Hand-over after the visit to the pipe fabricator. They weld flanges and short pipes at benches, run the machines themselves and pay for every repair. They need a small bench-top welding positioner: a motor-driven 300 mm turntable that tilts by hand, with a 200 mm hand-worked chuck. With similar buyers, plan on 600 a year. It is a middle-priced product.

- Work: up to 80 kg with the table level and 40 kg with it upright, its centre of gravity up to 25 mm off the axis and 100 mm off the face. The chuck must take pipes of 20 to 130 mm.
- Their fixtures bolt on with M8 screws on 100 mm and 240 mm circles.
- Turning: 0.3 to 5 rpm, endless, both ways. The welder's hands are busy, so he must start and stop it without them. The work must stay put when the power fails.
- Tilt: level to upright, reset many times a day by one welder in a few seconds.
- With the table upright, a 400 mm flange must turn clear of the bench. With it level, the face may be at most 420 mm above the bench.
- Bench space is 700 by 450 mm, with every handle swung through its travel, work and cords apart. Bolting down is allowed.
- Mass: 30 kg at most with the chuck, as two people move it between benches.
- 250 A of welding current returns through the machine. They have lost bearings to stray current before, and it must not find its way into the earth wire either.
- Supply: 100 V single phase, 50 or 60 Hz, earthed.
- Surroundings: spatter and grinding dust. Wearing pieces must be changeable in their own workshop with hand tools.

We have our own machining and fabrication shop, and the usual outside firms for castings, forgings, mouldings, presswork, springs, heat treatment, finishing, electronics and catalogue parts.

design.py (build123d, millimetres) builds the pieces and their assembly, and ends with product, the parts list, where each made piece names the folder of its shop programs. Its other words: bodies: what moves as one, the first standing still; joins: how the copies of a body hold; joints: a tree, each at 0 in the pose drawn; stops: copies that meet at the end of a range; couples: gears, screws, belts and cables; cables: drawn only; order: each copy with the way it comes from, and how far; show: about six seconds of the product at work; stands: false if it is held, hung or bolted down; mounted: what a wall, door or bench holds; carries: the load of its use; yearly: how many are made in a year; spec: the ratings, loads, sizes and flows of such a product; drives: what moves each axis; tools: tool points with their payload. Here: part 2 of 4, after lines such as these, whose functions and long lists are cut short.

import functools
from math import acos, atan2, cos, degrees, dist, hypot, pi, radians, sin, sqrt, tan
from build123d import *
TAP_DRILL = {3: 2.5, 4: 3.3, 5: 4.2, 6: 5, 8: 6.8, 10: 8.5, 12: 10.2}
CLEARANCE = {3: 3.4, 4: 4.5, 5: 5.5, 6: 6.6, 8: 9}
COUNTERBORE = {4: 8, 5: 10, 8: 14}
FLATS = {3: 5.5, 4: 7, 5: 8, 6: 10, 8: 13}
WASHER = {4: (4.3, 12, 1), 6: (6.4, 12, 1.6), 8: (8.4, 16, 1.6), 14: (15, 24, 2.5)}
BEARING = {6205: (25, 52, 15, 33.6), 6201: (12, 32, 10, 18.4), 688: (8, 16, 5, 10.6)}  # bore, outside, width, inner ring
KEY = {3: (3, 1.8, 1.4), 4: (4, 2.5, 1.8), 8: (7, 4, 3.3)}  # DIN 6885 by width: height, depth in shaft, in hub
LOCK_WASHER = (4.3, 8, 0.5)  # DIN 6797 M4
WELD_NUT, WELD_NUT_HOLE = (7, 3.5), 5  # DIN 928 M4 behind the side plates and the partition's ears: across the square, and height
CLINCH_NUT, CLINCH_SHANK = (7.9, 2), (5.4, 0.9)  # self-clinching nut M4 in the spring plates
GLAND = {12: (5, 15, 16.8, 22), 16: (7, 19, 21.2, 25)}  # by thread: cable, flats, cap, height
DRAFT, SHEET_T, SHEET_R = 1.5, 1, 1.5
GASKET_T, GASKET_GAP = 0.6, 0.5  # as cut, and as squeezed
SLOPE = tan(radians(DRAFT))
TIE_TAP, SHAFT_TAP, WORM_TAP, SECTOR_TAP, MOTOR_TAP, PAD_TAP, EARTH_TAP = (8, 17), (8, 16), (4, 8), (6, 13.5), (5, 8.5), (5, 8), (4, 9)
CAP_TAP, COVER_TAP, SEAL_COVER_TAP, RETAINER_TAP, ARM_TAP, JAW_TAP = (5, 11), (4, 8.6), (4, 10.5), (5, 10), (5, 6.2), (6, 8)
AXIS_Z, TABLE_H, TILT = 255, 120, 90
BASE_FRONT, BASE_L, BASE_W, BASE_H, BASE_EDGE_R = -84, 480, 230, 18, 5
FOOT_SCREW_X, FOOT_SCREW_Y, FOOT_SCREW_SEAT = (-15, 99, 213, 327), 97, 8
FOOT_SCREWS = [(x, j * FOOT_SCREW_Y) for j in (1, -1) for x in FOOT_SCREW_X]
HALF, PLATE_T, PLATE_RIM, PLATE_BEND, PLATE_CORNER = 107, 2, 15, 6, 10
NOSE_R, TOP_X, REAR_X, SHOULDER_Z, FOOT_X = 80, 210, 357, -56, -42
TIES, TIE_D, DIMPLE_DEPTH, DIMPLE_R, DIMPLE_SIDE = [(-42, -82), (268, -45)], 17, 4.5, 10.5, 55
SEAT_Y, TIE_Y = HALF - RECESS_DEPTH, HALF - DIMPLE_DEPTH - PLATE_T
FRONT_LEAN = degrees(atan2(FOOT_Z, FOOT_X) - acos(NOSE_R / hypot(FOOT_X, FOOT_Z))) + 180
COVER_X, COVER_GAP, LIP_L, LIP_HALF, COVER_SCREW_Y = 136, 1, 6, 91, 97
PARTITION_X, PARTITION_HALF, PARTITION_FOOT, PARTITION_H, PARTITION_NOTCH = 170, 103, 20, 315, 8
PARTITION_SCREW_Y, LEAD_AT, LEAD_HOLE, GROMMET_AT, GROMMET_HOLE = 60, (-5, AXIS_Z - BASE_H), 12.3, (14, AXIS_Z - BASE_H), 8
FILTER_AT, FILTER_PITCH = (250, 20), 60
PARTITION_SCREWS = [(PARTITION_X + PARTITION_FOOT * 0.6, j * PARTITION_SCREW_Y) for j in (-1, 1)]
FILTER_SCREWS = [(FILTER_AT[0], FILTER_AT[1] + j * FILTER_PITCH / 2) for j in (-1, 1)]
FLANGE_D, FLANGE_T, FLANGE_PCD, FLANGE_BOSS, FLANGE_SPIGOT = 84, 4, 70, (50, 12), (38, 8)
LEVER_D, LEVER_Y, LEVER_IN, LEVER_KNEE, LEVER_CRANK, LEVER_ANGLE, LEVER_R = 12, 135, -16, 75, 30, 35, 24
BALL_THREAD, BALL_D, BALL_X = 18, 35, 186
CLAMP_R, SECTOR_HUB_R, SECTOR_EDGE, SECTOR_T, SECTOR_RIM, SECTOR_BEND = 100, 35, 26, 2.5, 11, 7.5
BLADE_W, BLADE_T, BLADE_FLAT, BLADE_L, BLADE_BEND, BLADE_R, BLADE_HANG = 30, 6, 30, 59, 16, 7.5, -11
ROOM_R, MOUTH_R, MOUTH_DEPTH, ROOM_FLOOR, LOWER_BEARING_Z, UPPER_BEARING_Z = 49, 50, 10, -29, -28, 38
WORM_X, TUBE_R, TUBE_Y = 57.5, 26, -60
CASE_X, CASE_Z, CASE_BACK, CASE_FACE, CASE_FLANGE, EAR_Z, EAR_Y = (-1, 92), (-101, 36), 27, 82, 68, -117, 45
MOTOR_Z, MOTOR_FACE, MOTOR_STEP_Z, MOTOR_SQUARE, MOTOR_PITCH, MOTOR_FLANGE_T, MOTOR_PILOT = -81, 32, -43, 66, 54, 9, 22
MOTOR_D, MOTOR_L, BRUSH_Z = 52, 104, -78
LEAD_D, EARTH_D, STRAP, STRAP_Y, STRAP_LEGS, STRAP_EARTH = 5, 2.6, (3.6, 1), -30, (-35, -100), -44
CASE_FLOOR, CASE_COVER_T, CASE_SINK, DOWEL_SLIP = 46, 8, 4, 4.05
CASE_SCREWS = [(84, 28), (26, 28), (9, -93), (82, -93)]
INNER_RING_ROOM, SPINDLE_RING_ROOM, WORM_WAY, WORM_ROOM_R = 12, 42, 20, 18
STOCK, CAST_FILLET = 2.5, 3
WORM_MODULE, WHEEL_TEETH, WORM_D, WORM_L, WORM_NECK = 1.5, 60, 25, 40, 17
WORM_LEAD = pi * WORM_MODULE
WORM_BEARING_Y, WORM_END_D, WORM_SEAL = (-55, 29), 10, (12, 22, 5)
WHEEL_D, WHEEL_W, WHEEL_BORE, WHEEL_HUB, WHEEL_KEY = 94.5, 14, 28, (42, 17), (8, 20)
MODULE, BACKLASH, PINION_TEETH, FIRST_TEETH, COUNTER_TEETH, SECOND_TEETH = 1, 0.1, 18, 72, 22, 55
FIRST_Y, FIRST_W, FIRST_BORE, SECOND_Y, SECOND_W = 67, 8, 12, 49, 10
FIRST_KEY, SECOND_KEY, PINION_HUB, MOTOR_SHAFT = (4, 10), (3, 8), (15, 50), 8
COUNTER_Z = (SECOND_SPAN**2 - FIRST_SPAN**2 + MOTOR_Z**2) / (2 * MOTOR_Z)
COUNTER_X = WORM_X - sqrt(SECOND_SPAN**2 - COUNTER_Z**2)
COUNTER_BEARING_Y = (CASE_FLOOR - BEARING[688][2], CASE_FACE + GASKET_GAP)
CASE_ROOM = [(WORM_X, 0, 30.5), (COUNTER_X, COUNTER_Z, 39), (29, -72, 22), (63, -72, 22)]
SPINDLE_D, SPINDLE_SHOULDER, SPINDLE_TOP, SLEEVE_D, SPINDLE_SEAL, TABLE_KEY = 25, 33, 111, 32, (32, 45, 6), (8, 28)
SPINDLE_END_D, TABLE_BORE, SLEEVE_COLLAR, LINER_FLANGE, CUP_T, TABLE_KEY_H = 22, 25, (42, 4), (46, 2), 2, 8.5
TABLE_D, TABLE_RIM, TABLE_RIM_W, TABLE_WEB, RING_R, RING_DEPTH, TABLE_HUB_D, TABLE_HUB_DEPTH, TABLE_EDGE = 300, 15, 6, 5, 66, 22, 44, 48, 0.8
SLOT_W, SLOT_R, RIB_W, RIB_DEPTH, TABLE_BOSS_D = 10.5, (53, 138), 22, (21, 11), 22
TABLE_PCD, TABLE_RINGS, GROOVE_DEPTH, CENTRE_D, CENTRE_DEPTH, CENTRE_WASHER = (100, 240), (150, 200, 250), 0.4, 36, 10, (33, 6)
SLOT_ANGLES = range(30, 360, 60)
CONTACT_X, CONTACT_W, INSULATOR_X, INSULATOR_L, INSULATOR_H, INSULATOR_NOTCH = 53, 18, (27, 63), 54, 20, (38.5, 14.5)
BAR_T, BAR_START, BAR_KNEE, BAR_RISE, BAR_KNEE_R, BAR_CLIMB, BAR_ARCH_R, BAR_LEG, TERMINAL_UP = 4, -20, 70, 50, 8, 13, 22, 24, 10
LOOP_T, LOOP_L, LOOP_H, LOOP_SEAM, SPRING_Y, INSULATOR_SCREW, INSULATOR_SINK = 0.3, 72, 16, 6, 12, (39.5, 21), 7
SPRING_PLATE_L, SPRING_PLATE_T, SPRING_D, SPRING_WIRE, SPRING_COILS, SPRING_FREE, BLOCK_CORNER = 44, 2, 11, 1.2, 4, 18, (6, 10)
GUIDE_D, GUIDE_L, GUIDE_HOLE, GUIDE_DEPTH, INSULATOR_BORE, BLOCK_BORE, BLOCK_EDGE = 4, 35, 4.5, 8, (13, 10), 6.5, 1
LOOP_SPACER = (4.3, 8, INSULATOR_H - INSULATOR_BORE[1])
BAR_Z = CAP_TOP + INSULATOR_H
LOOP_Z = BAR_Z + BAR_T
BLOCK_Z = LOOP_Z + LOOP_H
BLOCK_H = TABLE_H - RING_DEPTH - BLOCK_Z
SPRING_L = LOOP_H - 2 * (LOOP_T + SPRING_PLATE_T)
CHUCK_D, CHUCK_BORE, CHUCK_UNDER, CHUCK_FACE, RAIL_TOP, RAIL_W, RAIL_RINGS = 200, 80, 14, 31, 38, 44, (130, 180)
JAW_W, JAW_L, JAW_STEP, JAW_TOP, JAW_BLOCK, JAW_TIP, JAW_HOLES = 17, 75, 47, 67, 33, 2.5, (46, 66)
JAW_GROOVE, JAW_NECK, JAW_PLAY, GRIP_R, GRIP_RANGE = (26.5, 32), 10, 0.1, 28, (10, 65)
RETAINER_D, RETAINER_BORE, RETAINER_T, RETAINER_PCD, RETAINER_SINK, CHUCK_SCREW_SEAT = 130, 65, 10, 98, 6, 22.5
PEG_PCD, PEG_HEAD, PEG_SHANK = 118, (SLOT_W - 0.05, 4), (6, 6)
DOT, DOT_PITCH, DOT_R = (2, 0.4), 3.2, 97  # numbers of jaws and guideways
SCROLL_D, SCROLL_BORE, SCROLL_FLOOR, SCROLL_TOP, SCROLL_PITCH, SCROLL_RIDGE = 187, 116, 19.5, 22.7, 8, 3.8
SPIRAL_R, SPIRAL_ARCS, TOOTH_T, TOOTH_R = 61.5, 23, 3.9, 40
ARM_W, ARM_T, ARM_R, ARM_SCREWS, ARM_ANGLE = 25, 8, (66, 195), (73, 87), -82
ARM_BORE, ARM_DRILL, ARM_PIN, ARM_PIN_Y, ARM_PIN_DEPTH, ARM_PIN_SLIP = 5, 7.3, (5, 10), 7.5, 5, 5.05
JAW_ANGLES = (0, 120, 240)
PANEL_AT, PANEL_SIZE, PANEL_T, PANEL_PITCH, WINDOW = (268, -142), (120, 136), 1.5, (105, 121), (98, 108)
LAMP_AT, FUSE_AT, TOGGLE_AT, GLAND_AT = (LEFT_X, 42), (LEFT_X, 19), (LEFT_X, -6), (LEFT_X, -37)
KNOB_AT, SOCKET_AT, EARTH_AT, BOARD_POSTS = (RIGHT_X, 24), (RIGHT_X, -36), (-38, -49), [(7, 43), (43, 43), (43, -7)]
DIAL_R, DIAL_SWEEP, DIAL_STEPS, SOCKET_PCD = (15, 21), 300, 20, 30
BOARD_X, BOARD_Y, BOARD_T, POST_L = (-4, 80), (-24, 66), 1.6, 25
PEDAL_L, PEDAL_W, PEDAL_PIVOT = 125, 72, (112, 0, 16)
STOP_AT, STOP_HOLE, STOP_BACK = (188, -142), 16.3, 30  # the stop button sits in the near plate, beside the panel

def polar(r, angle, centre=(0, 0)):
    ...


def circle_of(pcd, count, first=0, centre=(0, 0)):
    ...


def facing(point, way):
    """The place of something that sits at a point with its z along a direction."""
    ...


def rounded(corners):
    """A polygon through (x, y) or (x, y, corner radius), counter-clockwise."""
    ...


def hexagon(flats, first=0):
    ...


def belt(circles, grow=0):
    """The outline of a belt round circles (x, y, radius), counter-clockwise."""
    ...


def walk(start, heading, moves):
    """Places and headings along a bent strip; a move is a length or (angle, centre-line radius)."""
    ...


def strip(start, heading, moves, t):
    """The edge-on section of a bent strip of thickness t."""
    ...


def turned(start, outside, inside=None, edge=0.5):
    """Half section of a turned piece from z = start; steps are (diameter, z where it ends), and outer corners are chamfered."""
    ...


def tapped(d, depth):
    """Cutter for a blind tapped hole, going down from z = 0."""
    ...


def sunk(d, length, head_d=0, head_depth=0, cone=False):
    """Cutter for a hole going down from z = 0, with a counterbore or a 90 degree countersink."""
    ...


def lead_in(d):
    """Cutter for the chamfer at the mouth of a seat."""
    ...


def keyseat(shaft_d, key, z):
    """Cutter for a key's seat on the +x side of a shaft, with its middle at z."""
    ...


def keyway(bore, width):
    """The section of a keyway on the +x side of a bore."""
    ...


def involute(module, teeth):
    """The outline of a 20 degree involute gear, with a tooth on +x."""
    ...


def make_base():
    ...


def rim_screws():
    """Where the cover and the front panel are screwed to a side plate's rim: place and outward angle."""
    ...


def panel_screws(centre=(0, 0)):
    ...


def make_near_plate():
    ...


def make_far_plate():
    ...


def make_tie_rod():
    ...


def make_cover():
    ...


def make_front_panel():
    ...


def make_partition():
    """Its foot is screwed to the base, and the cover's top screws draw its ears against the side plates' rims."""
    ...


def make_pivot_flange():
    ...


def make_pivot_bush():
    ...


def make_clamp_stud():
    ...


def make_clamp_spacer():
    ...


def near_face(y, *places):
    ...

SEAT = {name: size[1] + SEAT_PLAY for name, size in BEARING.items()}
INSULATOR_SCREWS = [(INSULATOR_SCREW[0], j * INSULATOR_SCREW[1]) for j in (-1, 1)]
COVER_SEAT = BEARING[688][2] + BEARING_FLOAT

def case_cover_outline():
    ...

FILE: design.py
def make_case_cover():
    """Its inner face lies at z = 0 and looks up."""
    with BuildPart() as cover:
        extrude(case_cover_outline(), amount=-CASE_COVER_T)
        with Locations((COUNTER_X, COUNTER_Z)):
            add([sunk(INNER_RING_ROOM, COVER_SEAT + 0.6, SEAT[688], COVER_SEAT), lead_in(SEAT[688])], mode=Mode.SUBTRACT)
        with Locations(*[facing((*p, -CASE_COVER_T), (0, 0, -1)) for p in CASE_SCREWS]):
            add(sunk(COUNTERBORE[4], CASE_SINK), mode=Mode.SUBTRACT)
    return cover.part


def make_case_gasket():
    with BuildPart() as gasket:
        with BuildSketch():
            add(case_cover_outline())
            add(belt(CASE_ROOM), mode=Mode.SUBTRACT)
        extrude(amount=GASKET_T)
    return gasket.part


# ---------------------------------------------------------------- drive
WHEEL_KEY_Z, TABLE_KEY_Z = (WHEEL_HUB[1] - WHEEL_W / 2) / 2, SPINDLE_TOP - 6 - TABLE_KEY[1] / 2
LOWER_SEAT, UPPER_SEAT = LOWER_BEARING_Z + BEARING[6205][2], UPPER_BEARING_Z + BEARING[6205][2]
HUB_UNDER = TABLE_H - TABLE_HUB_DEPTH
SLEEVE_TOP, LINER_TOP = HUB_UNDER - LINER_FLANGE[1], TABLE_H - CENTRE_DEPTH - 0.3
SPINDLE_STEPS = [(SPINDLE_D + 0.01, LOWER_SEAT), (WHEEL_BORE - 0.03, WHEEL_HUB[1]), (SPINDLE_SHOULDER, UPPER_BEARING_Z),
                 (SPINDLE_D + 0.01, UPPER_SEAT), (SPINDLE_D - 0.03, SLEEVE_TOP - 1), (SPINDLE_END_D - 0.03, SPINDLE_TOP)]


def make_spindle():
    with BuildPart() as spindle:
        revolve(turned(LOWER_BEARING_Z, SPINDLE_STEPS), Axis.Z)
        add([keyseat(WHEEL_BORE, WHEEL_KEY, WHEEL_KEY_Z), keyseat(SPINDLE_END_D, TABLE_KEY, TABLE_KEY_Z)], mode=Mode.SUBTRACT)
        with Locations((0, 0, SPINDLE_TOP)):
            add(tapped(*SHAFT_TAP), mode=Mode.SUBTRACT)
    return spindle.part


def make_wheel_spacer():
    with BuildPart() as spacer:
        revolve(turned(LOWER_SEAT, [(SPINDLE_SHOULDER, -WHEEL_W / 2)], [(WHEEL_BORE, -WHEEL_W / 2)], 0.3), Axis.Z)
    return spacer.part


def make_spindle_sleeve():
    with BuildPart() as sleeve:
        revolve(turned(UPPER_SEAT, [(SLEEVE_D, SLEEVE_TOP - SLEEVE_COLLAR[1]), (SLEEVE_COLLAR[0], SLEEVE_TOP)], [(SPINDLE_D, SLEEVE_TOP)]), Axis.Z)
    return sleeve.part


def liner_section():
    return turned(SLEEVE_TOP, [(LINER_FLANGE[0], HUB_UNDER), (TABLE_BORE - 0.03, LINER_TOP)], [(SPINDLE_END_D, LINER_TOP)], 0.4)


def make_hub_liner():
    with BuildPart() as liner:
        revolve(liner_section(), Axis.Z)
        add(keyseat(SPINDLE_END_D, (TABLE_KEY[0], TABLE_KEY[1] + 1), TABLE_KEY_Z), mode=Mode.SUBTRACT)
    return liner.part


def table_key_outline():
    with BuildSketch() as outline:
        SlotOverall(TABLE_KEY[1] - 0.2, TABLE_KEY[0] - 0.03)
    return outline.sketch


def make_table_key():
    with BuildPart() as key:
        extrude(table_key_outline(), amount=TABLE_KEY_H)
    return key.part


def make_washer_cup():
    with BuildPart() as cup:
        top = CUP_T + CENTRE_WASHER[1]
        revolve(turned(0, [(CENTRE_D - 0.2, top)], [(SPINDLE_END_D + 0.2, CUP_T), (CENTRE_WASHER[0] + 0.1, top)], 0.3), Axis.Z)
    return cup.part


def bore_section(start, end, d, edge=0.5):
    """Half section of a through bore with a lead-in at each end."""
    r = d / 2
    return Plane.XZ * rounded([(0, start), (r + edge, start), (r, start + edge), (r, end - edge), (r + edge, end), (0, end)])


WORM_ROOT = WORM_D - 2.5 * WORM_MODULE
WORM_GAP = WORM_LEAD / 2 + BACKLASH - 2.5 * WORM_MODULE * tan(radians(20))
SECOND_KEY_Y = SECOND_Y + SECOND_W / 2 - 0.25
WORM_STEPS = [(BEARING[6201][0] + 0.01, WORM_BEARING_Y[0] + BEARING[6201][2]), (WORM_NECK, -WORM_L / 2), (WORM_D + 2 * WORM_MODULE, WORM_L / 2),
              (WORM_NECK, WORM_BEARING_Y[1]), (BEARING[6201][0] + 0.01, SECOND_Y), (WORM_END_D - 0.02, SECOND_Y + SECOND_W - 0.5)]


def make_worm_shaft():
    root, top = WORM_ROOT / 2, WORM_D / 2 + WORM_MODULE + 0.3
    mouth = WORM_GAP / 2 + (top - root) * tan(radians(20))
    with BuildPart() as turn:  # one turn of the right-handed groove, which starts on the wheel's side
        with BuildLine() as helix:
            Helix(WORM_LEAD, WORM_LEAD, WORM_D / 2)
        sweep(Plane.XZ * rounded([(root, -WORM_GAP / 2), (top, -mouth), (top, mouth), (root, WORM_GAP / 2)]), helix.line, is_frenet=True)
    with BuildPart() as worm:
        revolve(turned(WORM_BEARING_Y[0], WORM_STEPS), Axis.Z)
        for k in range(-5, 5):
            with Locations(Location((0, 0, k * WORM_LEAD), (0, 0, 180))):
                add(turn.part, mode=Mode.SUBTRACT)
        add(keyseat(WORM_END_D, SECOND_KEY, SECOND_KEY_Y), mode=Mode.SUBTRACT)
        with Locations((0, 0, SECOND_Y + SECOND_W - 0.5)):
            add(tapped(*WORM_TAP), mode=Mode.SUBTRACT)
    return worm.part


def make_second_gear():
    with BuildPart() as gear:
        extrude(involute(MODULE, SECOND_TEETH), amount=SECOND_W)
        revolve(bore_section(0, SECOND_W, WORM_END_D), Axis.Z, mode=Mode.SUBTRACT)
        extrude(keyway(WORM_END_D, SECOND_KEY[0]), amount=SECOND_W, mode=Mode.SUBTRACT)
    return gear.part


FIRST_HUB = (20, CASE_FACE - 2 - FIRST_Y)
FIRST_KEY_Y = FIRST_Y + FIRST_HUB[1] / 2
COUNTER_TEETH_Y = (SECOND_Y - 1, SECOND_Y + SECOND_W + 1)
COUNTER_STEPS = [(BEARING[688][0] + 0.005, CASE_FLOOR), (10, COUNTER_TEETH_Y[0]), (18, COUNTER_TEETH_Y[1]), (16, FIRST_Y), (FIRST_BORE + 0.02, FIRST_Y + FIRST_HUB[1]),
                 (10, COUNTER_BEARING_Y[1]), (BEARING[688][0] + 0.005, COUNTER_BEARING_Y[1] + BEARING[688][2])]


def make_countershaft():
    with BuildPart() as shaft:
        revolve(turned(COUNTER_BEARING_Y[0], COUNTER_STEPS, edge=0.3), Axis.Z)
        extrude(Pos(0, 0, COUNTER_TEETH_Y[0]) * involute(MODULE, COUNTER_TEETH), amount=COUNTER_TEETH_Y[1] - COUNTER_TEETH_Y[0])
        add(keyseat(FIRST_BORE, FIRST_KEY, FIRST_KEY_Y), mode=Mode.SUBTRACT)
    return shaft.part


def make_first_gear():
    with BuildPart() as gear:
        extrude(involute(MODULE, FIRST_TEETH), amount=FIRST_W)
        revolve(turned(0, [FIRST_HUB]), Axis.Z)
        revolve(bore_section(0, FIRST_HUB[1], FIRST_BORE), Axis.Z, mode=Mode.SUBTRACT)
        extrude(keyway(FIRST_BORE, FIRST_KEY[0]), amount=FIRST_HUB[1], mode=Mode.SUBTRACT)
    return gear.part


PINION_Y = (FIRST_Y - 1, FIRST_Y + FIRST_W + 1)
SET_SCREW_Y = (PINION_HUB[1] + PINION_Y[0]) / 2


def make_motor_pinion():
    with BuildPart() as pinion:
        revolve(turned(PINION_HUB[1], [(PINION_HUB[0], PINION_Y[1])]), Axis.Z)
        extrude(Pos(0, 0, PINION_Y[0]) * involute(MODULE, PINION_TEETH), amount=PINION_Y[1] - PINION_Y[0])
        revolve(bore_section(PINION_HUB[1], PINION_Y[1], MOTOR_SHAFT), Axis.Z, mode=Mode.SUBTRACT)
        with Locations(facing((PINION_HUB[0] / 2, 0, SET_SCREW_Y), (1, 0, 0))):
            add(sunk(4, PINION_HUB[0] / 2), mode=Mode.SUBTRACT)
    return pinion.part


# ---------------------------------------------------------------- table
TABLE_HOLES = [p for pcd in TABLE_PCD for p in circle_of(pcd, 3, 60)]


@functools.cache
def table_casting():
    """Face up, with machining stock on the face, rim, contact ring and hub."""
    edge, inner, hub, lean = TABLE_D / 2 + STOCK, TABLE_D / 2 - TABLE_RIM_W, TABLE_HUB_D / 2, 3 * SLOPE
    section = [(0, STOCK), (0, -TABLE_HUB_DEPTH - STOCK), (hub - 1, -TABLE_HUB_DEPTH - STOCK), (hub + 1, -RING_DEPTH - STOCK), (RING_R, -RING_DEPTH - STOCK),
               (RING_R + 5, -TABLE_WEB, 4), (inner - 1, -TABLE_WEB, 3), (inner, -TABLE_RIM - STOCK), (edge, -TABLE_RIM - STOCK), (edge + 0.6, STOCK)]
    def flank(depth):
        return [(RIB_W / 2 + 5, 0), (RIB_W / 2 + 5, 0.2 - TABLE_WEB), (RIB_W / 2 + 1, -TABLE_WEB, 2.5), (RIB_W / 2 - depth * lean, -depth, 3)]
    with BuildPart() as rib:
        ends = ((RING_R - 4, RIB_DEPTH[0]), (inner + 2, RIB_DEPTH[1]))
        loft([Plane.YZ.offset(r) * rounded([(-y, *rest) for y, *rest in flank(depth)] + flank(depth)[::-1]) for r, depth in ends], ruled=True)
    with BuildPart() as table:
        revolve(Plane.XZ * rounded(section), Axis.Z)
        with PolarLocations(0, 6, SLOT_ANGLES[0]):
            add(rib.part)
        boss = [(0, 0), (0, 1 - TABLE_RIM), (TABLE_BOSS_D / 2 - 2, 1 - TABLE_RIM, 2), (TABLE_BOSS_D / 2, -TABLE_WEB, 3), (TABLE_BOSS_D / 2 + 4, -TABLE_WEB + 0.2), (TABLE_BOSS_D / 2 + 4, 0)]
        for x, y in TABLE_HOLES[3:]:
            revolve(Pos(x, y) * (Plane.XZ * rounded(boss)), Axis((x, y, 0), (0, 0, 1)))
    return table.part


def vee(r):
    """The section of an engraved ring."""
    return Plane.XZ * rounded([(r, -GROOVE_DEPTH), (r + 2 * GROOVE_DEPTH, GROOVE_DEPTH), (r - 2 * GROOVE_DEPTH, GROOVE_DEPTH)])


def make_table():
    edge, hub, bore, seat, bevel = TABLE_D / 2, TABLE_HUB_D / 2 + 1, TABLE_BORE / 2, CENTRE_D / 2, TABLE_EDGE
    finished = [(bore, bevel - TABLE_HUB_DEPTH), (bore + bevel, -TABLE_HUB_DEPTH), (hub, -TABLE_HUB_DEPTH), (hub, -RING_DEPTH), (edge - 20, -RING_DEPTH),
                (edge - 20, -TABLE_RIM), (edge, -TABLE_RIM), (edge, -bevel), (edge - bevel, 0),
                (seat + bevel, 0), (seat, -bevel), (seat, -CENTRE_DEPTH), (bore + bevel, -CENTRE_DEPTH), (bore, -CENTRE_DEPTH - bevel)]
    with BuildPart() as table:
        add(table_casting())
        revolve(Plane.XZ * rounded(finished), Axis.Z, mode=Mode.INTERSECT)
        extrude(keyway(TABLE_BORE, TABLE_KEY[0]), amount=-TABLE_HUB_DEPTH, mode=Mode.SUBTRACT)
        with BuildSketch():
            with PolarLocations(sum(SLOT_R) / 2, 6, SLOT_ANGLES[0]):  # for M10 clamping bolts
                SlotOverall(SLOT_R[1] - SLOT_R[0], SLOT_W)
            with Locations(*TABLE_HOLES):  # M8 on PCD 100 and PCD 240
                Circle(8 / 2)
        extrude(amount=-TABLE_HUB_DEPTH, mode=Mode.SUBTRACT)
        for d in TABLE_RINGS:
            revolve(vee(d / 2), Axis.Z, mode=Mode.SUBTRACT)
    return table.part


def make_centre_washer():
    with BuildPart() as washer:
        revolve(turned(-CENTRE_WASHER[1], [(CENTRE_WASHER[0], 0)]), Axis.Z)
        add(sunk(CLEARANCE[8], CENTRE_WASHER[1], 18, cone=True), mode=Mode.SUBTRACT)
    return washer.part


# ---------------------------------------------------------------- welding return
SPRINGS = [(0, j * SPRING_Y) for j in (-1, 1)]


def make_insulator():
    """The loop's screws clamp bar and loop through steel spacers, so that no plastic lies in the joint."""
    with BuildPart() as block:
        with Locations((sum(INSULATOR_X) / 2 - CONTACT_X, 0, INSULATOR_H / 2)):
            Box(INSULATOR_X[1] - INSULATOR_X[0], INSULATOR_L, INSULATOR_H)
        with Locations((-CONTACT_X, 0, INSULATOR_NOTCH[1] / 2)):  # steps over the seal cover
            Cylinder(*INSULATOR_NOTCH, mode=Mode.SUBTRACT)
        with Locations(*[facing((*p, 0), (0, 0, -1)) for p in SPRINGS]):
            add(sunk(LOOP_SPACER[1] + 0.1, INSULATOR_H, *INSULATOR_BORE), mode=Mode.SUBTRACT)
        with Locations(*[(x - CONTACT_X, y, INSULATOR_H) for x, y in INSULATOR_SCREWS]):
            add(sunk(CLEARANCE[4], INSULATOR_H, COUNTERBORE[4], INSULATOR_SINK), mode=Mode.SUBTRACT)
        with Locations((0, 0, INSULATOR_H)):
            add(sunk(GUIDE_D, GUIDE_DEPTH), mode=Mode.SUBTRACT)
    return block.part


def contact_holes(screw_d=CLEARANCE[4]):
    with BuildSketch() as holes:
        Circle(GUIDE_HOLE / 2)
        with Locations(*SPRINGS):
            Circle(screw_d / 2)
    return holes.sketch


BAR_MOVES = [BAR_KNEE - BAR_START, (BAR_RISE, BAR_KNEE_R), BAR_CLIMB, (-90 - BAR_RISE, BAR_ARCH_R), BAR_LEG]
BAR_END = walk((BAR_START, BAR_T / 2), 0, BAR_MOVES)[-1][0]
TERMINAL = (BAR_END[0] + BAR_T / 2, BAR_END[1] + TERMINAL_UP)


def make_return_bar():
    """Half-hard copper; arch and terminal stay 5 mm off the far plate at every tilt."""
    with BuildPart() as bar:
        extrude(Plane.YZ * strip((BAR_START, BAR_T / 2), 0, BAR_MOVES, BAR_T), amount=CONTACT_W / 2, both=True)
        extrude(contact_holes(), amount=BAR_T, mode=Mode.SUBTRACT)
        with Locations(facing((0, *TERMINAL), (0, 1, 0))):  # M8 welding terminal
            add(sunk(CLEARANCE[8], BAR_T), mode=Mode.SUBTRACT)
    return bar.part


LOOP_STRAIGHT, LOOP_R = LOOP_L - LOOP_H, (LOOP_H - LOOP_T) / 2
LOOP_MOVES = [LOOP_STRAIGHT / 2 + LOOP_SEAM, (180, LOOP_R), LOOP_STRAIGHT, (180, LOOP_R), LOOP_STRAIGHT / 2 - LOOP_SEAM - 0.5]


def make_contact_loop():
    """Soft copper, so thin that it follows the block with 23 N at most, against the 64 N of the springs. At 250 A it loses 4 W."""
    with BuildPart() as loop:
        extrude(Plane.YZ * strip((-LOOP_SEAM, LOOP_T / 2), 0, LOOP_MOVES, LOOP_T), amount=CONTACT_W / 2, both=True)
        extrude(contact_holes(), amount=LOOP_H, mode=Mode.SUBTRACT)
    return loop.part


def spring_plate_outline(screw_d):
    with BuildSketch() as outline:
        RectangleRounded(CONTACT_W, SPRING_PLATE_L, 1)
        add(contact_holes(screw_d), mode=Mode.SUBTRACT)
    return outline.sketch


def make_spring_plate():
    with BuildPart() as plate:
        extrude(spring_plate_outline(CLINCH_SHANK[0]), amount=SPRING_PLATE_T)
    return plate.part


def make_contact_spring():
    with BuildPart() as spring:
        revolve(turned(0, [(SPRING_D, SPRING_L)], [(SPRING_D - 2 * SPRING_WIRE, SPRING_L)], 0), Axis.Z)
    return spring.part


def block_outline():
    x, y = CONTACT_W / 2, SPRING_PLATE_L / 2
    side = [(x, y - BLOCK_CORNER[1]), (x - BLOCK_CORNER[0], y), (-x, y)]
    return rounded(side + [(u, -v) for u, v in side[::-1]])


def make_contact_block():
    """Sintered bronze-graphite, which lubricates itself and doesn't weld to the ring; it has 4 mm to wear above the screws."""
    with BuildPart() as block:
        extrude(block_outline(), amount=BLOCK_H)
        chamfer(block.edges().group_by(Axis.Z)[-1], BLOCK_EDGE)  # lead-in over the ends of the slots
        extrude(contact_holes(), amount=BLOCK_H, mode=Mode.SUBTRACT)
        with Locations(*[(*p, BLOCK_H) for p in SPRINGS]):
            add(sunk(COUNTERBORE[4], BLOCK_BORE), mode=Mode.SUBTRACT)
    return block.part


# ---------------------------------------------------------------- chuck
CHUCK_SCREWS, RETAINER_SCREWS, PEGS = circle_of(TABLE_PCD[0], 3, 60), circle_of(RETAINER_PCD, 3, 90), circle_of(PEG_PCD, 3, SLOT_ANGLES[0])
SCROLL_ROOM = (SCROLL_BORE / 2 - 0.05, SCROLL_D / 2 + 0.5, SCROLL_TOP + 0.1)


@functools.cache
def chuck_casting():
    """Its face between the guideways stays as cast."""
    edge, bore, under = CHUCK_D / 2 + STOCK, CHUCK_BORE / 2 - STOCK, RETAINER_T - STOCK
    top, half = RAIL_TOP + STOCK, RAIL_W / 2
    rail = [(-half - 8, CHUCK_FACE - 1), (half + 8, CHUCK_FACE - 1), (half + 8, CHUCK_FACE), (half + 1, CHUCK_FACE, 3), (half - 0.3, top), (0.3 - half, top), (-half - 1, CHUCK_FACE, 3), (-half - 8, CHUCK_FACE)]
    with BuildPart() as body:
        with Locations((0, 0, (under + CHUCK_FACE) / 2)):
            Cylinder(edge + 2, CHUCK_FACE - under)
        for angle in JAW_ANGLES:
            extrude(Rot(0, 0, angle) * (Plane.YZ * rounded(rail)), amount=edge + 2)
        revolve(Plane.XZ * rounded([(bore - 1.5, under), (edge + 1, under), (edge, top), (bore, top)]), Axis.Z, mode=Mode.INTERSECT)
    return body.part


def guideway():
    half, neck, (low, high) = (JAW_W + JAW_PLAY) / 2, JAW_NECK / 2 + 0.2, JAW_GROOVE
    side = [(half, SCROLL_FLOOR), (half, low + JAW_PLAY / 2), (neck, low + JAW_PLAY / 2), (neck, high - JAW_PLAY / 2), (half, high - JAW_PLAY / 2), (half, JAW_STEP)]
    return Plane.YZ * rounded(side + [(-y, z) for y, z in side[::-1]])


def dots(number):
    """Places in a row for the one, two or three dots that mark a jaw and its guideway. Reversed, jaws 2 and 3 change places."""
    return [(k - (number - 1) / 2) * DOT_PITCH for k in range(number)]


GUIDEWAY_DOTS = [polar(across, angle + 90, polar(DOT_R, angle)) for number, angle in enumerate(JAW_ANGLES, 1) for across in dots(number)]


def make_chuck_body():
    (hub, rim, ceiling), edge, bore = SCROLL_ROOM, CHUCK_D / 2, CHUCK_BORE / 2
    finished = [(bore, RETAINER_T), (hub, RETAINER_T), (hub, ceiling), (rim, ceiling), (rim, CHUCK_UNDER), (edge, CHUCK_UNDER), (edge, RAIL_TOP), (bore, RAIL_TOP)]
    with BuildPart() as body:
        add(chuck_casting())
        revolve(Plane.XZ * rounded(finished), Axis.Z, mode=Mode.INTERSECT)
        for angle in JAW_ANGLES:
            extrude(Rot(0, 0, angle) * guideway(), amount=edge + 1, mode=Mode.SUBTRACT)
        for d in RAIL_RINGS:
            revolve(Pos(0, 0, RAIL_TOP) * vee(d / 2), Axis.Z, mode=Mode.SUBTRACT)
        with Locations(*[(*p, SCROLL_FLOOR) for p in GUIDEWAY_DOTS]):
            add(sunk(*DOT), mode=Mode.SUBTRACT)
        with Locations(*[(*p, CHUCK_FACE) for p in CHUCK_SCREWS]):  # PCD 100
            add(sunk(CLEARANCE[8], CHUCK_FACE, COUNTERBORE[8], CHUCK_FACE - CHUCK_SCREW_SEAT), mode=Mode.SUBTRACT)
        with Locations(*[facing((*p, RETAINER_T), (0, 0, -1)) for p in RETAINER_SCREWS]):
            add(tapped(*RETAINER_TAP), mode=Mode.SUBTRACT)
    return body.part


def retainer_section():
    return turned(0, [(RETAINER_D, RETAINER_T), (CHUCK_BORE - 0.05, RETAINER_T + 3)], [(RETAINER_BORE, RETAINER_T + 3)])


def make_retaining_ring():
    with BuildPart() as ring:
        revolve(retainer_section(), Axis.Z)
        with Locations(*[facing((*p, 0), (0, 0, -1)) for p in PEGS]):
            add(sunk(PEG_SHANK[0], RETAINER_T), mode=Mode.SUBTRACT)
        with Locations(*[(*p, RETAINER_T) for p in CHUCK_SCREWS]):
            add(sunk(CLEARANCE[8], RETAINER_T), mode=Mode.SUBTRACT)
        with Locations(*[facing((*p, 0), (0, 0, -1)) for p in RETAINER_SCREWS]):
            add(sunk(CLEARANCE[5], RETAINER_T, COUNTERBORE[5], RETAINER_SINK), mode=Mode.SUBTRACT)
    return ring.part


def make_chuck_peg():
    """Three of them stand in the table's slots, and centre the chuck within 0.05."""
    with BuildPart() as peg:
        revolve(turned(-PEG_HEAD[1], [(PEG_HEAD[0], 0), (PEG_SHANK[0] + 0.03, PEG_SHANK[1])]), Axis.Z)
    return peg.part


def spiral_arcs(grow=0):
    """60 degree arcs struck from the corners of a small hexagon: centre, radius and first angle."""
    step = SCROLL_PITCH / 6
    return [(polar(step, 60 * k + 120), SPIRAL_R + grow + step * k, 60 * k) for k in range(SPIRAL_ARCS)]


def spiral():
    """The scroll's ridge, with round ends."""
    arcs, half = spiral_arcs(), SCROLL_RIDGE / 2
    with BuildSketch() as ridge:
        with BuildLine():
            for centre, r, angle in arcs:
                for side in (half, -half):
                    CenterArc(centre, r + side, angle, 60)
            CenterArc(polar(arcs[0][1], 0, arcs[0][0]), half, 180, 180)
            CenterArc(polar(r, angle + 60, centre), half, angle + 60, 180)
        make_face()
    return ridge.sketch


SCROLL_UNDER = RETAINER_T + 0.05
ARM_HOLES = [(side * r, 0) for side in (1, -1) for r in ARM_SCREWS]
ARM_PINS = [(side * sum(ARM_SCREWS) / 2, j * ARM_PIN_Y) for side in (1, -1) for j in (1, -1)]  # two dowels take a lever's torque: 1.4 kN each at 200 N


def make_scroll():
    with BuildPart() as scroll:
        revolve(turned(SCROLL_UNDER, [(SCROLL_D, SCROLL_TOP)], [(SCROLL_BORE, SCROLL_TOP)], 0.3), Axis.Z)
        with BuildSketch(Plane.XY.offset(SCROLL_FLOOR)):
            Circle(SCROLL_D)
            add(spiral(), mode=Mode.SUBTRACT)
        extrude(amount=SCROLL_TOP - SCROLL_FLOOR, mode=Mode.SUBTRACT)
        with Locations(*[facing((*p, SCROLL_UNDER), (0, 0, -1)) for p in ARM_PINS]):
            add(sunk(ARM_PIN[0] - 0.2, ARM_PIN_DEPTH + 0.5, ARM_PIN[0], ARM_PIN_DEPTH), mode=Mode.SUBTRACT)
        with Locations(*[facing((*p, SCROLL_UNDER), (0, 0, -1)) for p in ARM_HOLES]):
            add(sunk(TAP_DRILL[ARM_TAP[0]], ARM_DRILL, *ARM_TAP), mode=Mode.SUBTRACT)
    return scroll.part


def arm_outline():
    return rounded([(ARM_R[0], -ARM_W / 2, 2), (ARM_R[1], -ARM_W / 2, ARM_W / 2 - 0.5), (ARM_R[1], ARM_W / 2, ARM_W / 2 - 0.5), (ARM_R[0], ARM_W / 2, 2)])


def make_chuck_lever():
    with BuildPart() as arm:
        extrude(arm_outline(), amount=ARM_T)
        with Locations(*[facing((r, 0, 0), (0, 0, -1)) for r in ARM_SCREWS]):
            add(sunk(CLEARANCE[5], ARM_T, COUNTERBORE[5], ARM_BORE), mode=Mode.SUBTRACT)
        with Locations(*[(*p, ARM_T) for p in ARM_PINS[:2]]):
            add(sunk(ARM_PIN_SLIP, ARM_T), mode=Mode.SUBTRACT)
    return arm.part


JAW_UNDER, TOOTH_TIP = SCROLL_TOP + 0.2, SCROLL_FLOOR + 0.3


def jaw_tooth_places(number):
    """Each jaw's teeth stand a third of a pitch from the last one's."""
    groove = SPIRAL_R + SCROLL_PITCH * ((JAW_ANGLES[number - 1] - ARM_ANGLE - 30) / 360 + 0.5)
    first = (groove - GRIP_R - 5) % SCROLL_PITCH + 5
    return [first + k * SCROLL_PITCH for k in range(int((JAW_L - 2.5 - first) / SCROLL_PITCH) + 1)]


def jaw_teeth(number):
    """Lens-shaped teeth, so that the jaw runs either way round."""
    with BuildSketch() as tooth:
        Rectangle(TOOTH_T + 1, JAW_W)
        for side in (1, -1):
            with Locations((side * (TOOTH_R - TOOTH_T / 2), 0)):
                Circle(TOOTH_R, mode=Mode.INTERSECT)
    with BuildSketch() as teeth:
        with Locations(*[(x, 0) for x in jaw_tooth_places(number)]):
            add(tooth.sketch)
    return teeth.sketch


def jaw_outline(stock=0):
    half, tip = JAW_W / 2 + stock, JAW_TIP + stock
    return rounded([(0, tip - half), (tip, -half), (JAW_L, -half), (JAW_L, half), (tip, half), (0, half - tip)])


def jaw_dots(number):
    return [(JAW_L - 2 * DOT_PITCH + along, sum(JAW_GROOVE) / 2) for along in dots(number)]

def jaw(number):
    """x runs outward from the gripping face."""
    with BuildPart() as part:
        extrude(Pos(0, 0, JAW_UNDER) * jaw_outline(), amount=JAW_TOP - JAW_UNDER)
        with Locations((JAW_BLOCK, 0, JAW_STEP)):
            Box(JAW_L, JAW_W, JAW_TOP, align=(Align.MIN, Align.CENTER, Align.MIN), mode=Mode.SUBTRACT)
        with Locations(*[(JAW_L / 2, j * (JAW_NECK + JAW_W) / 2, sum(JAW_GROOVE) / 2) for j in (-1, 1)]):
            Box(JAW_L, JAW_W, JAW_GROOVE[1] - JAW_GROOVE[0], mode=Mode.SUBTRACT)
        extrude(Pos(0, 0, TOOTH_TIP) * jaw_teeth(number), amount=JAW_UNDER - TOOTH_TIP)
        with Locations(*[(x, 0, JAW_STEP) for x in JAW_HOLES]):  # M6, for add-on jaws
            add(tapped(*JAW_TAP), mode=Mode.SUBTRACT)
        with Locations(*near_face(-JAW_NECK / 2, *jaw_dots(number))):
            add(sunk(*DOT), mode=Mode.SUBTRACT)
    return part.part


def make_jaw_a():
    return jaw(1)


def make_jaw_b():
    return jaw(2)


def make_jaw_c():
    return jaw(3)


# ---------------------------------------------------------------- controls
SOCKET_SCREWS = circle_of(SOCKET_PCD, 3, 30, SOCKET_AT)
PANEL_HOLES = [(LAMP_AT, 12.3), (FUSE_AT, 12.3), (TOGGLE_AT, 12.3), (GLAND_AT, 16.3), (KNOB_AT, 9.3), (SOCKET_AT, 20.5), (EARTH_AT, CLEARANCE[4]),
               *[(p, CLEARANCE[3]) for p in BOARD_POSTS + SOCKET_SCREWS], *[(p, CLEARANCE[4]) for p in panel_screws()]]
DIAL_ANGLES = [90 + DIAL_SWEEP * (k / DIAL_STEPS - 0.5) for k in range(DIAL_STEPS + 1)]


def panel_outline():
    with BuildSketch() as outline:
        RectangleRounded(*PANEL_SIZE, 4)
        for at, d in PANEL_HOLES:
            with Locations(at):
                Circle(d / 2, mode=Mode.SUBTRACT)
    return outline.sketch


def make_control_panel():
    with BuildPart() as panel:
        extrude(panel_outline(), amount=PANEL_T)
        with BuildSketch(Plane.XY.offset(PANEL_T)):  # speed dial
            with Locations(*[Location(polar(sum(DIAL_R) / 2, a, KNOB_AT), a) for a in DIAL_ANGLES]):
                Rectangle(DIAL_R[1] - DIAL_R[0], 0.3)
        extrude(amount=-0.3, mode=Mode.SUBTRACT)
    return panel.part


BOARD_HOLES = [(x, -y) for x, y in BOARD_POSTS]


def make_speed_board():
    """Its parts look away from the panel, so y is the panel's -y."""
    with BuildPart() as board:
        with BuildSketch():
            with Locations((BOARD_X[0], -BOARD_Y[1])):
                Rectangle(BOARD_X[1] - BOARD_X[0], BOARD_Y[1] - BOARD_Y[0], align=Align.MIN)
            with Locations(*BOARD_HOLES):
                Circle(3.2 / 2, mode=Mode.SUBTRACT)
        extrude(amount=BOARD_T)
    return board.part


# ---------------------------------------------------------------- bought parts
@functools.cache
def make_screw(kind, d, length):
    """ISO 4762 "socket", ISO 4017 "hex", ISO 7045 "pan", ISO 7380 "button", ISO 10642 "sunk" or ISO 4026 "set"."""
    r, key = d / 2, {3: 2.5, 4: 3, 5: 4, 6: 5, 8: 6}[d]
    big, high = {"socket": ({4: 3.5, 5: 4.25, 8: 6.5}.get(d), d), "hex": (FLATS[d] / sqrt(3), 0.665 * d), "pan": ({3: 2.8, 4: 4}.get(d), 0.78 * d),
                 "button": (0.875 * d, 0.55 * d), "sunk": (1.12 * d, 0), "set": (r, 0)}[kind]
    head = {"socket": [(r, 0), (big, 0), (big, 0.9 * high), (0.9 * big, high)], "hex": [(r, 0), (big, 0), (big, 0.85 * high), (FLATS[d] / 2, high)],
            "pan": [(r, 0), (big, 0), (big, high, 0.55 * high)], "button": [(r, 0), (big, 0), (big, 0.2 * high), (0.7 * big, 0.7 * high), (0.42 * big, high)],
            "sunk": [(r, r - big), (big, 0)], "set": [(r, 0)]}[kind]
    with BuildPart() as screw:
        revolve(Plane.XZ * rounded([(0, -length), (r - 0.1 * d, -length), (r, 0.1 * d - length), *head, (0, high)]), Axis.Z)
        if kind == "hex":
            extrude(hexagon(FLATS[d]), amount=length + high, both=True, mode=Mode.INTERSECT)
        elif kind == "pan":
            with Locations((0, 0, high)):
                Box(d, d / 4, d * 0.8, mode=Mode.SUBTRACT)
                Box(d / 4, d, d * 0.8, mode=Mode.SUBTRACT)
        else:
            extrude(Pos(0, 0, high) * hexagon(key if kind == "socket" else key - 1), amount=-0.45 * d, mode=Mode.SUBTRACT)
    return screw.part


@functools.cache
def make_nut(d, flats, high):
    with BuildPart() as nut:
        extrude(hexagon(flats), amount=high)
        revolve(turned(0, [(flats * 1.16, high)], [(d, high)], 0.05 * flats), Axis.Z, mode=Mode.INTERSECT)
    return nut.part


def make_weld_nut():
    with BuildPart() as nut:
        with BuildSketch():
            Rectangle(WELD_NUT[0], WELD_NUT[0])
            Circle(4 / 2, mode=Mode.SUBTRACT)
        extrude(amount=WELD_NUT[1])
    return nut.part


@functools.cache
def make_ring(bore, outside, width):
    """A washer or a bearing's ring."""
    with BuildPart() as ring:
        revolve(turned(0, [(outside, width)], [(bore, width)], 0.3 if width > 3 else 0), Axis.Z)
    return ring.part


def make_bearing(name):
    bore, outside, width, ring = BEARING[name]
    return make_ring(bore, ring, width), make_ring(ring + 0.2, outside, width)


def make_lip_seal(shaft, outside, width):
    r, big = shaft / 2, outside / 2
    with BuildPart() as seal:
        revolve(Plane.XZ * rounded([(big - 1.2, 0), (big, 0), (big, width), (r + 1, width), (r, width * 0.3), (r + 1.6, width * 0.1), (r + 2.2, width - 1.2), (big - 1.2, width - 1.2)]), Axis.Z)
    return seal.part


def make_pin(d, length):
    with BuildPart() as pin:
        revolve(turned(0, [(d, length)], edge=d / 10), Axis.Z)
    return pin.part


@functools.cache
def make_key(width, length):
    with BuildPart() as key:
        with BuildSketch(Plane.YZ):
            SlotOverall(length, width, rotation=90)
        extrude(amount=KEY[width][0])
    return key.part


def wheel_gap(z):
    """The section of a gap between two teeth at height z, where it follows the round of the worm."""
    pitch, pressure, hob = WORM_MODULE * WHEEL_TEETH / 2, radians(20), WORM_D / 2 + 1.25 * WORM_MODULE
    shift = hob - sqrt(hob**2 - z**2)
    def half(r):
        roll = acos(pitch * cos(pressure) / r)
        return degrees(pi / 2 / WHEEL_TEETH + (BACKLASH / 2 - shift * tan(pressure)) / pitch - tan(pressure) + pressure + tan(roll) - roll)
    root, mouth = WORM_X - hob + shift, WHEEL_D / 2 + 0.3
    with BuildSketch(Plane.XY.offset(z).rotated((0, 0, 180 / WHEEL_TEETH + degrees(z * WORM_MODULE / WORM_D / pitch)))) as gap:
        with BuildLine():
            flanks = [ThreePointArc(*[polar(r, side * half(r)) for r in (root, (root + mouth) / 2, mouth)]) for side in (-1, 1)]
            for end in (0, 1):
                Line(flanks[0] @ end, flanks[1] @ end)
        make_face()
    return gap.sketch


def make_worm_wheel():
    """A stock wheel with a throat, so that its teeth bear along lines: 250 MPa at the rated 22 N m, with one tooth carrying all."""
    with BuildPart() as gap:
        loft([wheel_gap(k * (WHEEL_W + 0.4) / 4) for k in range(-2, 3)])
    with BuildPart() as wheel:
        revolve(turned(-WHEEL_W / 2, [(WHEEL_D, WHEEL_W / 2), WHEEL_HUB], [(WHEEL_BORE, WHEEL_HUB[1])]), Axis.Z)
        Torus(WORM_X, WORM_D / 2 - WORM_MODULE, mode=Mode.SUBTRACT)
        with PolarLocations(0, WHEEL_TEETH):
            add(gap.part, mode=Mode.SUBTRACT)
        extrude(keyway(WHEEL_BORE, WHEEL_KEY[0]), amount=WHEEL_HUB[1], both=True, mode=Mode.SUBTRACT)
    return wheel.part


def on_motor(angle, d):
    """Where a wire lies on the motor's case, in the head's x and z from the motor's axis."""
    return polar((MOTOR_D + d) / 2 + 0.1, angle)


def make_cable_tie():
    """Round the motor, both legs of its lead, and the earth wire."""
    wires = [(*on_motor(a, LEAD_D), LEAD_D / 2) for a in sorted(STRAP_LEGS)]
    with BuildPart() as tie:
        with BuildSketch():
            add(belt([(0, 0, MOTOR_D / 2), *wires], STRAP[1]))
            with Locations(Location(polar(MOTOR_D / 2 + 2.5, 45), 45)):
                Rectangle(4, 6)
            add(belt([(0, 0, MOTOR_D / 2), *wires]), mode=Mode.SUBTRACT)
        extrude(amount=STRAP[0] / 2, both=True)
    return tie.part


def make_motor_case():
    """The mounting face is at z = 0, and the shaft points to +z."""
    steps = [(22, 4 - MOTOR_L), (MOTOR_D - 2, -66), (MOTOR_D, -MOTOR_FLANGE_T - 4), (MOTOR_D + 8, -MOTOR_FLANGE_T), (MOTOR_D, 0), (MOTOR_PILOT - 0.1, 3)]
    with BuildPart() as case:
        revolve(turned(-MOTOR_L, steps, edge=1.5), Axis.Z)
        with BuildSketch():
            RectangleRounded(MOTOR_SQUARE, MOTOR_SQUARE, 4)
            with GridLocations(MOTOR_PITCH, MOTOR_PITCH, 2, 2):
                Circle(CLEARANCE[5] / 2, mode=Mode.SUBTRACT)
        extrude(amount=-MOTOR_FLANGE_T)
        with Locations((0, 0, BRUSH_Z)):  # brush caps
            Cylinder(8, MOTOR_D + 10, rotation=(0, 90, 0))
        revolve(turned(6 - MOTOR_L, [(MOTOR_SHAFT + 0.05, -90), (35, -16), (MOTOR_SHAFT + 0.05, 3)], edge=0), Axis.Z, mode=Mode.SUBTRACT)
    return case.part


def make_motor_rotor():
    with BuildPart() as rotor:
        revolve(turned(6.05 - MOTOR_L, [(MOTOR_SHAFT, -89.9), (18, -68), (34, -16.1), (MOTOR_SHAFT - 0.02, PINION_Y[1] - MOTOR_FACE)]), Axis.Z)
        with Locations((MOTOR_SHAFT - 0.5, 0, PINION_Y[1] - MOTOR_FACE)):  # flat for the set screw
            Box(MOTOR_SHAFT, MOTOR_SHAFT, 56, mode=Mode.SUBTRACT)
    return rotor.part


def make_ball_knob():
    with BuildPart() as ball:
        Sphere(BALL_D / 2)
        with Locations((0, 0, BALL_D / 2)):
            add(sunk(12, BALL_THREAD + 2, 20, 1), mode=Mode.SUBTRACT)
    return ball.part


def make_fitting(start, outside, inside=None, edge=0.6):
    """A round fitting; the face of the sheet that holds it is at z = 0."""
    with BuildPart() as fitting:
        revolve(turned(start, outside, inside, edge), Axis.Z)
    return fitting.part


def make_lamp():
    with BuildPart() as lamp:
        revolve(Plane.XZ * rounded([(0, -22), (4.5, -22), (4.5, -10), (6, -10), (6, 0), (7.5, 0), (7.5, 2), (6, 2.5), (6, 9, 4.5), (0, 9)]), Axis.Z)
    return lamp.part


def make_toggle_case():
    with BuildPart() as case:
        revolve(turned(-PANEL_T, [(12, 7)]), Axis.Z)
        with Locations((0, 0, -PANEL_T - 10)):
            Box(30, 18, 20)
        with Locations((0, 0, 3)):
            Sphere(3.05, mode=Mode.SUBTRACT)
            Cone(1.8, 5, 4, align=(Align.CENTER, Align.CENTER, Align.MIN), mode=Mode.SUBTRACT)
    return case.part


def make_toggle_lever():
    with BuildPart() as lever:
        Sphere(3)
        revolve(Plane.XZ * rounded([(0, 0), (1.5, 0), (2.6, 20, 2.2), (0, 20)]), Axis.Z)
    return lever.part


def make_pot_case():
    return make_fitting(-PANEL_T - 13, [(24, -PANEL_T), (9, 6)], [(1, -9), (6.05, 6)], 0.4)


def make_knob():
    with BuildPart() as knob:
        revolve(Plane.XZ * rounded([(7.5, 1), (13.5, 1), (13.5, 4), (10.5, 6), (9.5, 20, 2), (0, 20), (0, 16), (3, 16), (3, 7), (7.5, 7)]), Axis.Z)
        with PolarLocations(11.6, 12):
            with Locations((0, 0, 14)):
                Cylinder(2, 14, mode=Mode.SUBTRACT)
        with Locations((0, 6, 20)):  # pointer
            Box(0.8, 8, 1, mode=Mode.SUBTRACT)
    return knob.part


def make_gland(d):
    bore, flats, cap, high = GLAND[d]
    r, neck = bore / 2, 0.4 * flats
    with BuildPart() as gland:
        revolve(Plane.XZ * rounded([(r, -8), (d / 2, -8), (d / 2, 1), (neck, 1), (neck, 5.5), (cap / 2, 5.5), (cap / 2, high - 6), (neck, high), (r, high)]), Axis.Z)
        with BuildSketch():
            add(hexagon(flats))
            Circle(r, mode=Mode.SUBTRACT)
        extrude(amount=3.5)
    return gland.part


def make_socket():
    with BuildPart() as socket:
        revolve(turned(-16, [(20, 0), (38, 2), (21, 12)]), Axis.Z)
        with Locations((0, 0, 12)):
            add(sunk(16, 10), mode=Mode.SUBTRACT)
        with Locations(*[(*p, 2) for p in circle_of(SOCKET_PCD, 3, 30)]):
            add(sunk(CLEARANCE[3], 2), mode=Mode.SUBTRACT)
    return socket.part


def make_plug():
    with BuildPart() as plug:
        revolve(turned(5, [(24, 17), (18, 34), (14, 44)], [(21, 12), (8, 44)], 0.8), Axis.Z)
        with Locations((0, 0, 40)):  # cord grip
            Box(20, 6, 6)
            Cylinder(4, 6, mode=Mode.SUBTRACT)
    return plug.part


def make_board_post():
    with BuildPart() as post:
        with BuildSketch():
            add(hexagon(5.5))
            Circle(3 / 2, mode=Mode.SUBTRACT)
        extrude(amount=POST_L)
    return post.part


def make_noise_filter():
    with BuildPart() as box:
        with BuildSketch():
            RectangleRounded(20, FILTER_PITCH + 12, 4)
            with GridLocations(0, FILTER_PITCH, 1, 2):
                Circle(CLEARANCE[4] / 2, mode=Mode.SUBTRACT)
        extrude(amount=SHEET_T)
        with BuildSketch():
            RectangleRounded(44, 44, 4)
        extrude(amount=24)
    return box.part


def make_pedal_base():
    with BuildPart() as base:
        with BuildSketch():
            with Locations((PEDAL_L / 2, 0)):
                RectangleRounded(PEDAL_L + 8, PEDAL_W - 6, 10)
        extrude(amount=5)
        extrude(Plane.XZ * rounded([(5, 5), (PEDAL_L - 5, 5), (PEDAL_L - 5, 23), (5, 38)]), amount=PEDAL_W / 2 - 4, both=True)
        with Locations(PEDAL_PIVOT):
            Cylinder(2.5, PEDAL_W, rotation=(90, 0, 0))
        with Locations(facing((5, 0, 16), (-1, 0, 0))):
            add(make_gland(16))
        with Locations(facing((-13, 0, 16), (-1, 0, 0))):  # the gland's cap nut
            add(make_nut(12, 20, 8))
        with BuildSketch():  # lug for a floor screw
            with Locations((PEDAL_L + 8, 0)):
                SlotOverall(20, 14)
                with Locations((3, 0)):
                    Circle(2.5, mode=Mode.SUBTRACT)
        extrude(amount=4)
    return base.part


def make_pedal_tread():
    side = Plane.XZ * rounded([(0, 18), (PEDAL_L, 8), (PEDAL_L, 30, 6), (60, 50, 120), (0, 54, 6)])
    with BuildPart() as ribs:
        with BuildSketch():
            with Locations(*[(12 + 9 * i, 8 * j + 4 * (i % 2)) for i in range(8) for j in range(-3, 4 - i % 2)]):
                Rectangle(11, 2)
            with Locations((101, 0)), GridLocations(4, 0, 8, 1):
                Rectangle(2, PEDAL_W - 22)
        extrude(amount=60)
        extrude(Pos(0, 0, 0.8) * side, amount=PEDAL_W / 2, both=True, mode=Mode.INTERSECT)
    with BuildPart() as tread:
        extrude(side, amount=PEDAL_W / 2, both=True)
        add(ribs.part)
        extrude(Plane.XZ * rounded([(2, 5), (PEDAL_L - 2.5, 5), (PEDAL_L - 2.5, 27), (60, 47), (2, 50)]), amount=PEDAL_W / 2 - 3, both=True, mode=Mode.SUBTRACT)
        with Locations((0, 0, 22)):
            Box(10, 25, 28, mode=Mode.SUBTRACT)
        with Locations(PEDAL_PIVOT):
            Cylinder(2.55, PEDAL_W, rotation=(90, 0, 0), mode=Mode.SUBTRACT)
    return tread.part


def make_mains_plug():
    """JIS C 8303 plug with an earth pin."""
    with BuildPart() as plug:
        extrude(rounded([(0, -6), (18, -12, 4), (40, -12, 2), (40, 12, 2), (18, 12, 4), (0, 6)]), amount=22)
        with Locations((48, 6.35, 14), (48, -6.35, 14)):
            Box(16, 1.5, 6.3)
        with Locations((50, 0, 4)):
            Cylinder(2.4, 20, rotation=(0, 90, 0))
    return plug.part


# ---------------------------------------------------------------- places
def meshed(phase, teeth, other_teeth, toward):
    """The angle of a gear that lies in the direction "toward" from one that stands at "phase"."""
    return toward + 180 + 180 / other_teeth - (phase - toward) * teeth / other_teeth


HEAD, TABLE = Pos(0, 0, AXIS_Z), Pos(0, 0, AXIS_Z + TABLE_H)
NEAR, FAR, FLIP = HEAD * Rot(90, 0, 0), HEAD * Rot(-90, 0, 0), Rot(180, 0, 0)  # z toward the operator, and away from him
COUNTER_PHASE = meshed(0, SECOND_TEETH, COUNTER_TEETH, degrees(atan2(-COUNTER_Z, COUNTER_X - WORM_X)))
PINION_PHASE = meshed(COUNTER_PHASE, FIRST_TEETH, PINION_TEETH, degrees(atan2(COUNTER_Z - MOTOR_Z, WORM_X - COUNTER_X))) % (360 / PINION_TEETH)
WORM, COUNTER = FAR * Pos(WORM_X, 0), FAR * Pos(COUNTER_X, -COUNTER_Z) * Rot(0, 0, COUNTER_PHASE)
MOTOR = FAR * Pos(WORM_X, -MOTOR_Z)
ROTOR = MOTOR * Rot(0, 0, PINION_PHASE)
PIVOTS = [NEAR * Pos(0, 0, SEAT_Y), FAR * Rot(0, 0, 180) * Pos(0, 0, SEAT_Y)]
CLAMP = NEAR * Pos(CLAMP_R, 0)
HANDLE = CLAMP * Pos(0, 0, SEAT_Y + WASHER[14][2]) * Rot(0, 0, BLADE_HANG - 90)
LEVER = HEAD * Pos(0, -LEVER_Y) * Rot(0, 0, 180)
CONTACT = HEAD * Pos(CONTACT_X, 0)
WELD_TERMINAL = CONTACT * facing((0, TERMINAL[0], BAR_Z + TERMINAL[1]), (0, 1, 0))
CENTRE, SCROLL = TABLE * Pos(0, 0, CUP_T + CENTRE_WASHER[1] - CENTRE_DEPTH), TABLE * Rot(0, 0, ARM_ANGLE)
PANEL = NEAR * Pos(*PANEL_AT, HALF)
STOP = NEAR * Pos(*STOP_AT, HALF)
FACE, BEHIND = PANEL * Pos(0, 0, PANEL_T), PANEL * FLIP
PEDAL, MAINS_PLUG = Location((-105, -262, 0), 215), Location((88, -385, 0), -75)
FRONT = Location(Plane((FOOT_X, 0, BASE_H), (-sin(radians(FRONT_LEAN)), 0, cos(radians(FRONT_LEAN))), (-cos(radians(FRONT_LEAN)), 0, -sin(radians(FRONT_LEAN)))))
DECK = [Pos(*p, BASE_H + SHEET_T) for p in PARTITION_SCREWS + FILTER_SCREWS]
PARTITION = Location(Plane((PARTITION_X, 0, BASE_H), (0, 0, 1), (-1, 0, 0)))
ON_RIMS = [HEAD * facing((x, j * COVER_SCREW_Y, z), (cos(radians(way)), 0, sin(radians(way)))) for (x, z), way in rim_screws() for j in (-1, 1)]
CASING = [(place, SHEET_T) for place in ON_RIMS] + [(PANEL * Pos(*p), PANEL_T) for p in panel_screws()]  # a screw's place on a side plate, and the sheet that it holds
EARS = 2  # the first of these screws also hold the partition
SPRING_SEATS = [CONTACT * Pos(0, 0, LOOP_Z + LOOP_T + SPRING_PLATE_T), CONTACT * Pos(0, 0, BLOCK_Z - LOOP_T - SPRING_PLATE_T) * FLIP]


def behind(at, depth=0):
    return BEHIND * Pos(at[0], -at[1], depth)


def keyed(shaft_d, key, z):
    return Pos(shaft_d / 2 - KEY[key[0]][1], 0, z) * make_key(*key)


if __name__ == "__main__":
    spindle_bearing, worm_bearing, counter_bearing = make_bearing(6205), make_bearing(6201), make_bearing(688)
    pivot_flange, pivot_bush, tie_rod, chuck_lever, chuck_peg = make_pivot_flange(), make_pivot_bush(), make_tie_rod(), make_chuck_lever(), make_chuck_peg()
    spring_plate, contact_spring, board_post, dowel = make_spring_plate(), make_contact_spring(), make_board_post(), make_pin(4, 14)
    weld_nut, clinch_nut = make_weld_nut(), make_fitting(-CLINCH_SHANK[1], [(CLINCH_SHANK[0], 0), CLINCH_NUT], [(4, CLINCH_NUT[1])], 0)
    assembly = Compound(children=[
        Location() * make_base(),  # Base-1
        NEAR * Pos(0, 0, HALF) * make_near_plate(),  # Near plate-1
        NEAR * Pos(0, 0, -HALF) * make_far_plate(),  # Far plate-1
        *[Pos(x, y, FOOT_SCREW_SEAT) * FLIP * make_screw("socket", 5, 20) for x, y in FOOT_SCREWS],  # Foot screw
        *[Pos(x, y, BASE_H + PLATE_T) * make_nut(5, 8, 4.7) for x, y in FOOT_SCREWS],  # Foot nut
        *[NEAR * Pos(*tie) * tie_rod for tie in TIES],  # Tie rod
        *[HEAD * facing((x, j * (TIE_Y + PLATE_T), z), (0, j, 0)) * make_screw("hex", 8, 16) for j in (1, -1) for x, z in TIES],  # Tie bolt
        HEAD * make_cover(),  # Cover-1
        *[place * Pos(0, 0, -PLATE_T - (SHEET_T if k < EARS else 0)) * FLIP * weld_nut for k, (place, sheet) in enumerate(CASING)],  # Weld nut
        *[place * Pos(0, 0, sheet) * make_ring(*LOCK_WASHER) for place, sheet in CASING],  # Casing washer
        *[place * Pos(0, 0, sheet + LOCK_WASHER[2]) * make_screw("pan", 4, 8) for place, sheet in CASING],  # Casing screw
        FRONT * make_front_panel(),  # Front panel-1
        PARTITION * make_partition(),  # Partition-1
        PARTITION * Pos(*GROMMET_AT[::-1]) * make_fitting(-3.2, [(11, -SHEET_T), (GROMMET_HOLE, 0), (11, 2)], [(4, 2)], 0),  # Grommet-1
        PARTITION * Pos(*LEAD_AT[::-1], -SHEET_T) * FLIP * make_gland(12),  # Lead gland-1
        PARTITION * Pos(*LEAD_AT[::-1]) * make_nut(12, 17, 5),  # Lead gland nut-1
        Pos(*FILTER_AT, BASE_H) * make_noise_filter(),  # Noise filter-1
        *[place * make_screw("pan", 4, 8) for place in [DECK[0] * Pos(0, 0, LOCK_WASHER[2])] + DECK[1:]],  # Deck screw
        *[place * pivot_flange for place in PIVOTS],  # Pivot flange
        *[place * pivot_bush for place in PIVOTS],  # Pivot bush
        *[place * Pos(*p, FLANGE_T) * make_ring(*WASHER[6]) for place in PIVOTS for p in circle_of(FLANGE_PCD, 6)],  # Flange washer
        *[place * Pos(*p, FLANGE_T + WASHER[6][2]) * make_screw("hex", 6, 16) for place in PIVOTS for p in circle_of(FLANGE_PCD, 6)],  # Flange bolt
        *[place * Pos(*p, -PLATE_T) * FLIP * make_nut(6, 10, 5.2) for place in PIVOTS for p in circle_of(FLANGE_PCD, 6)],  # Flange nut
        CLAMP * make_clamp_stud(),  # Clamp stud-1
        CLAMP * make_clamp_spacer(),  # Clamp spacer-1
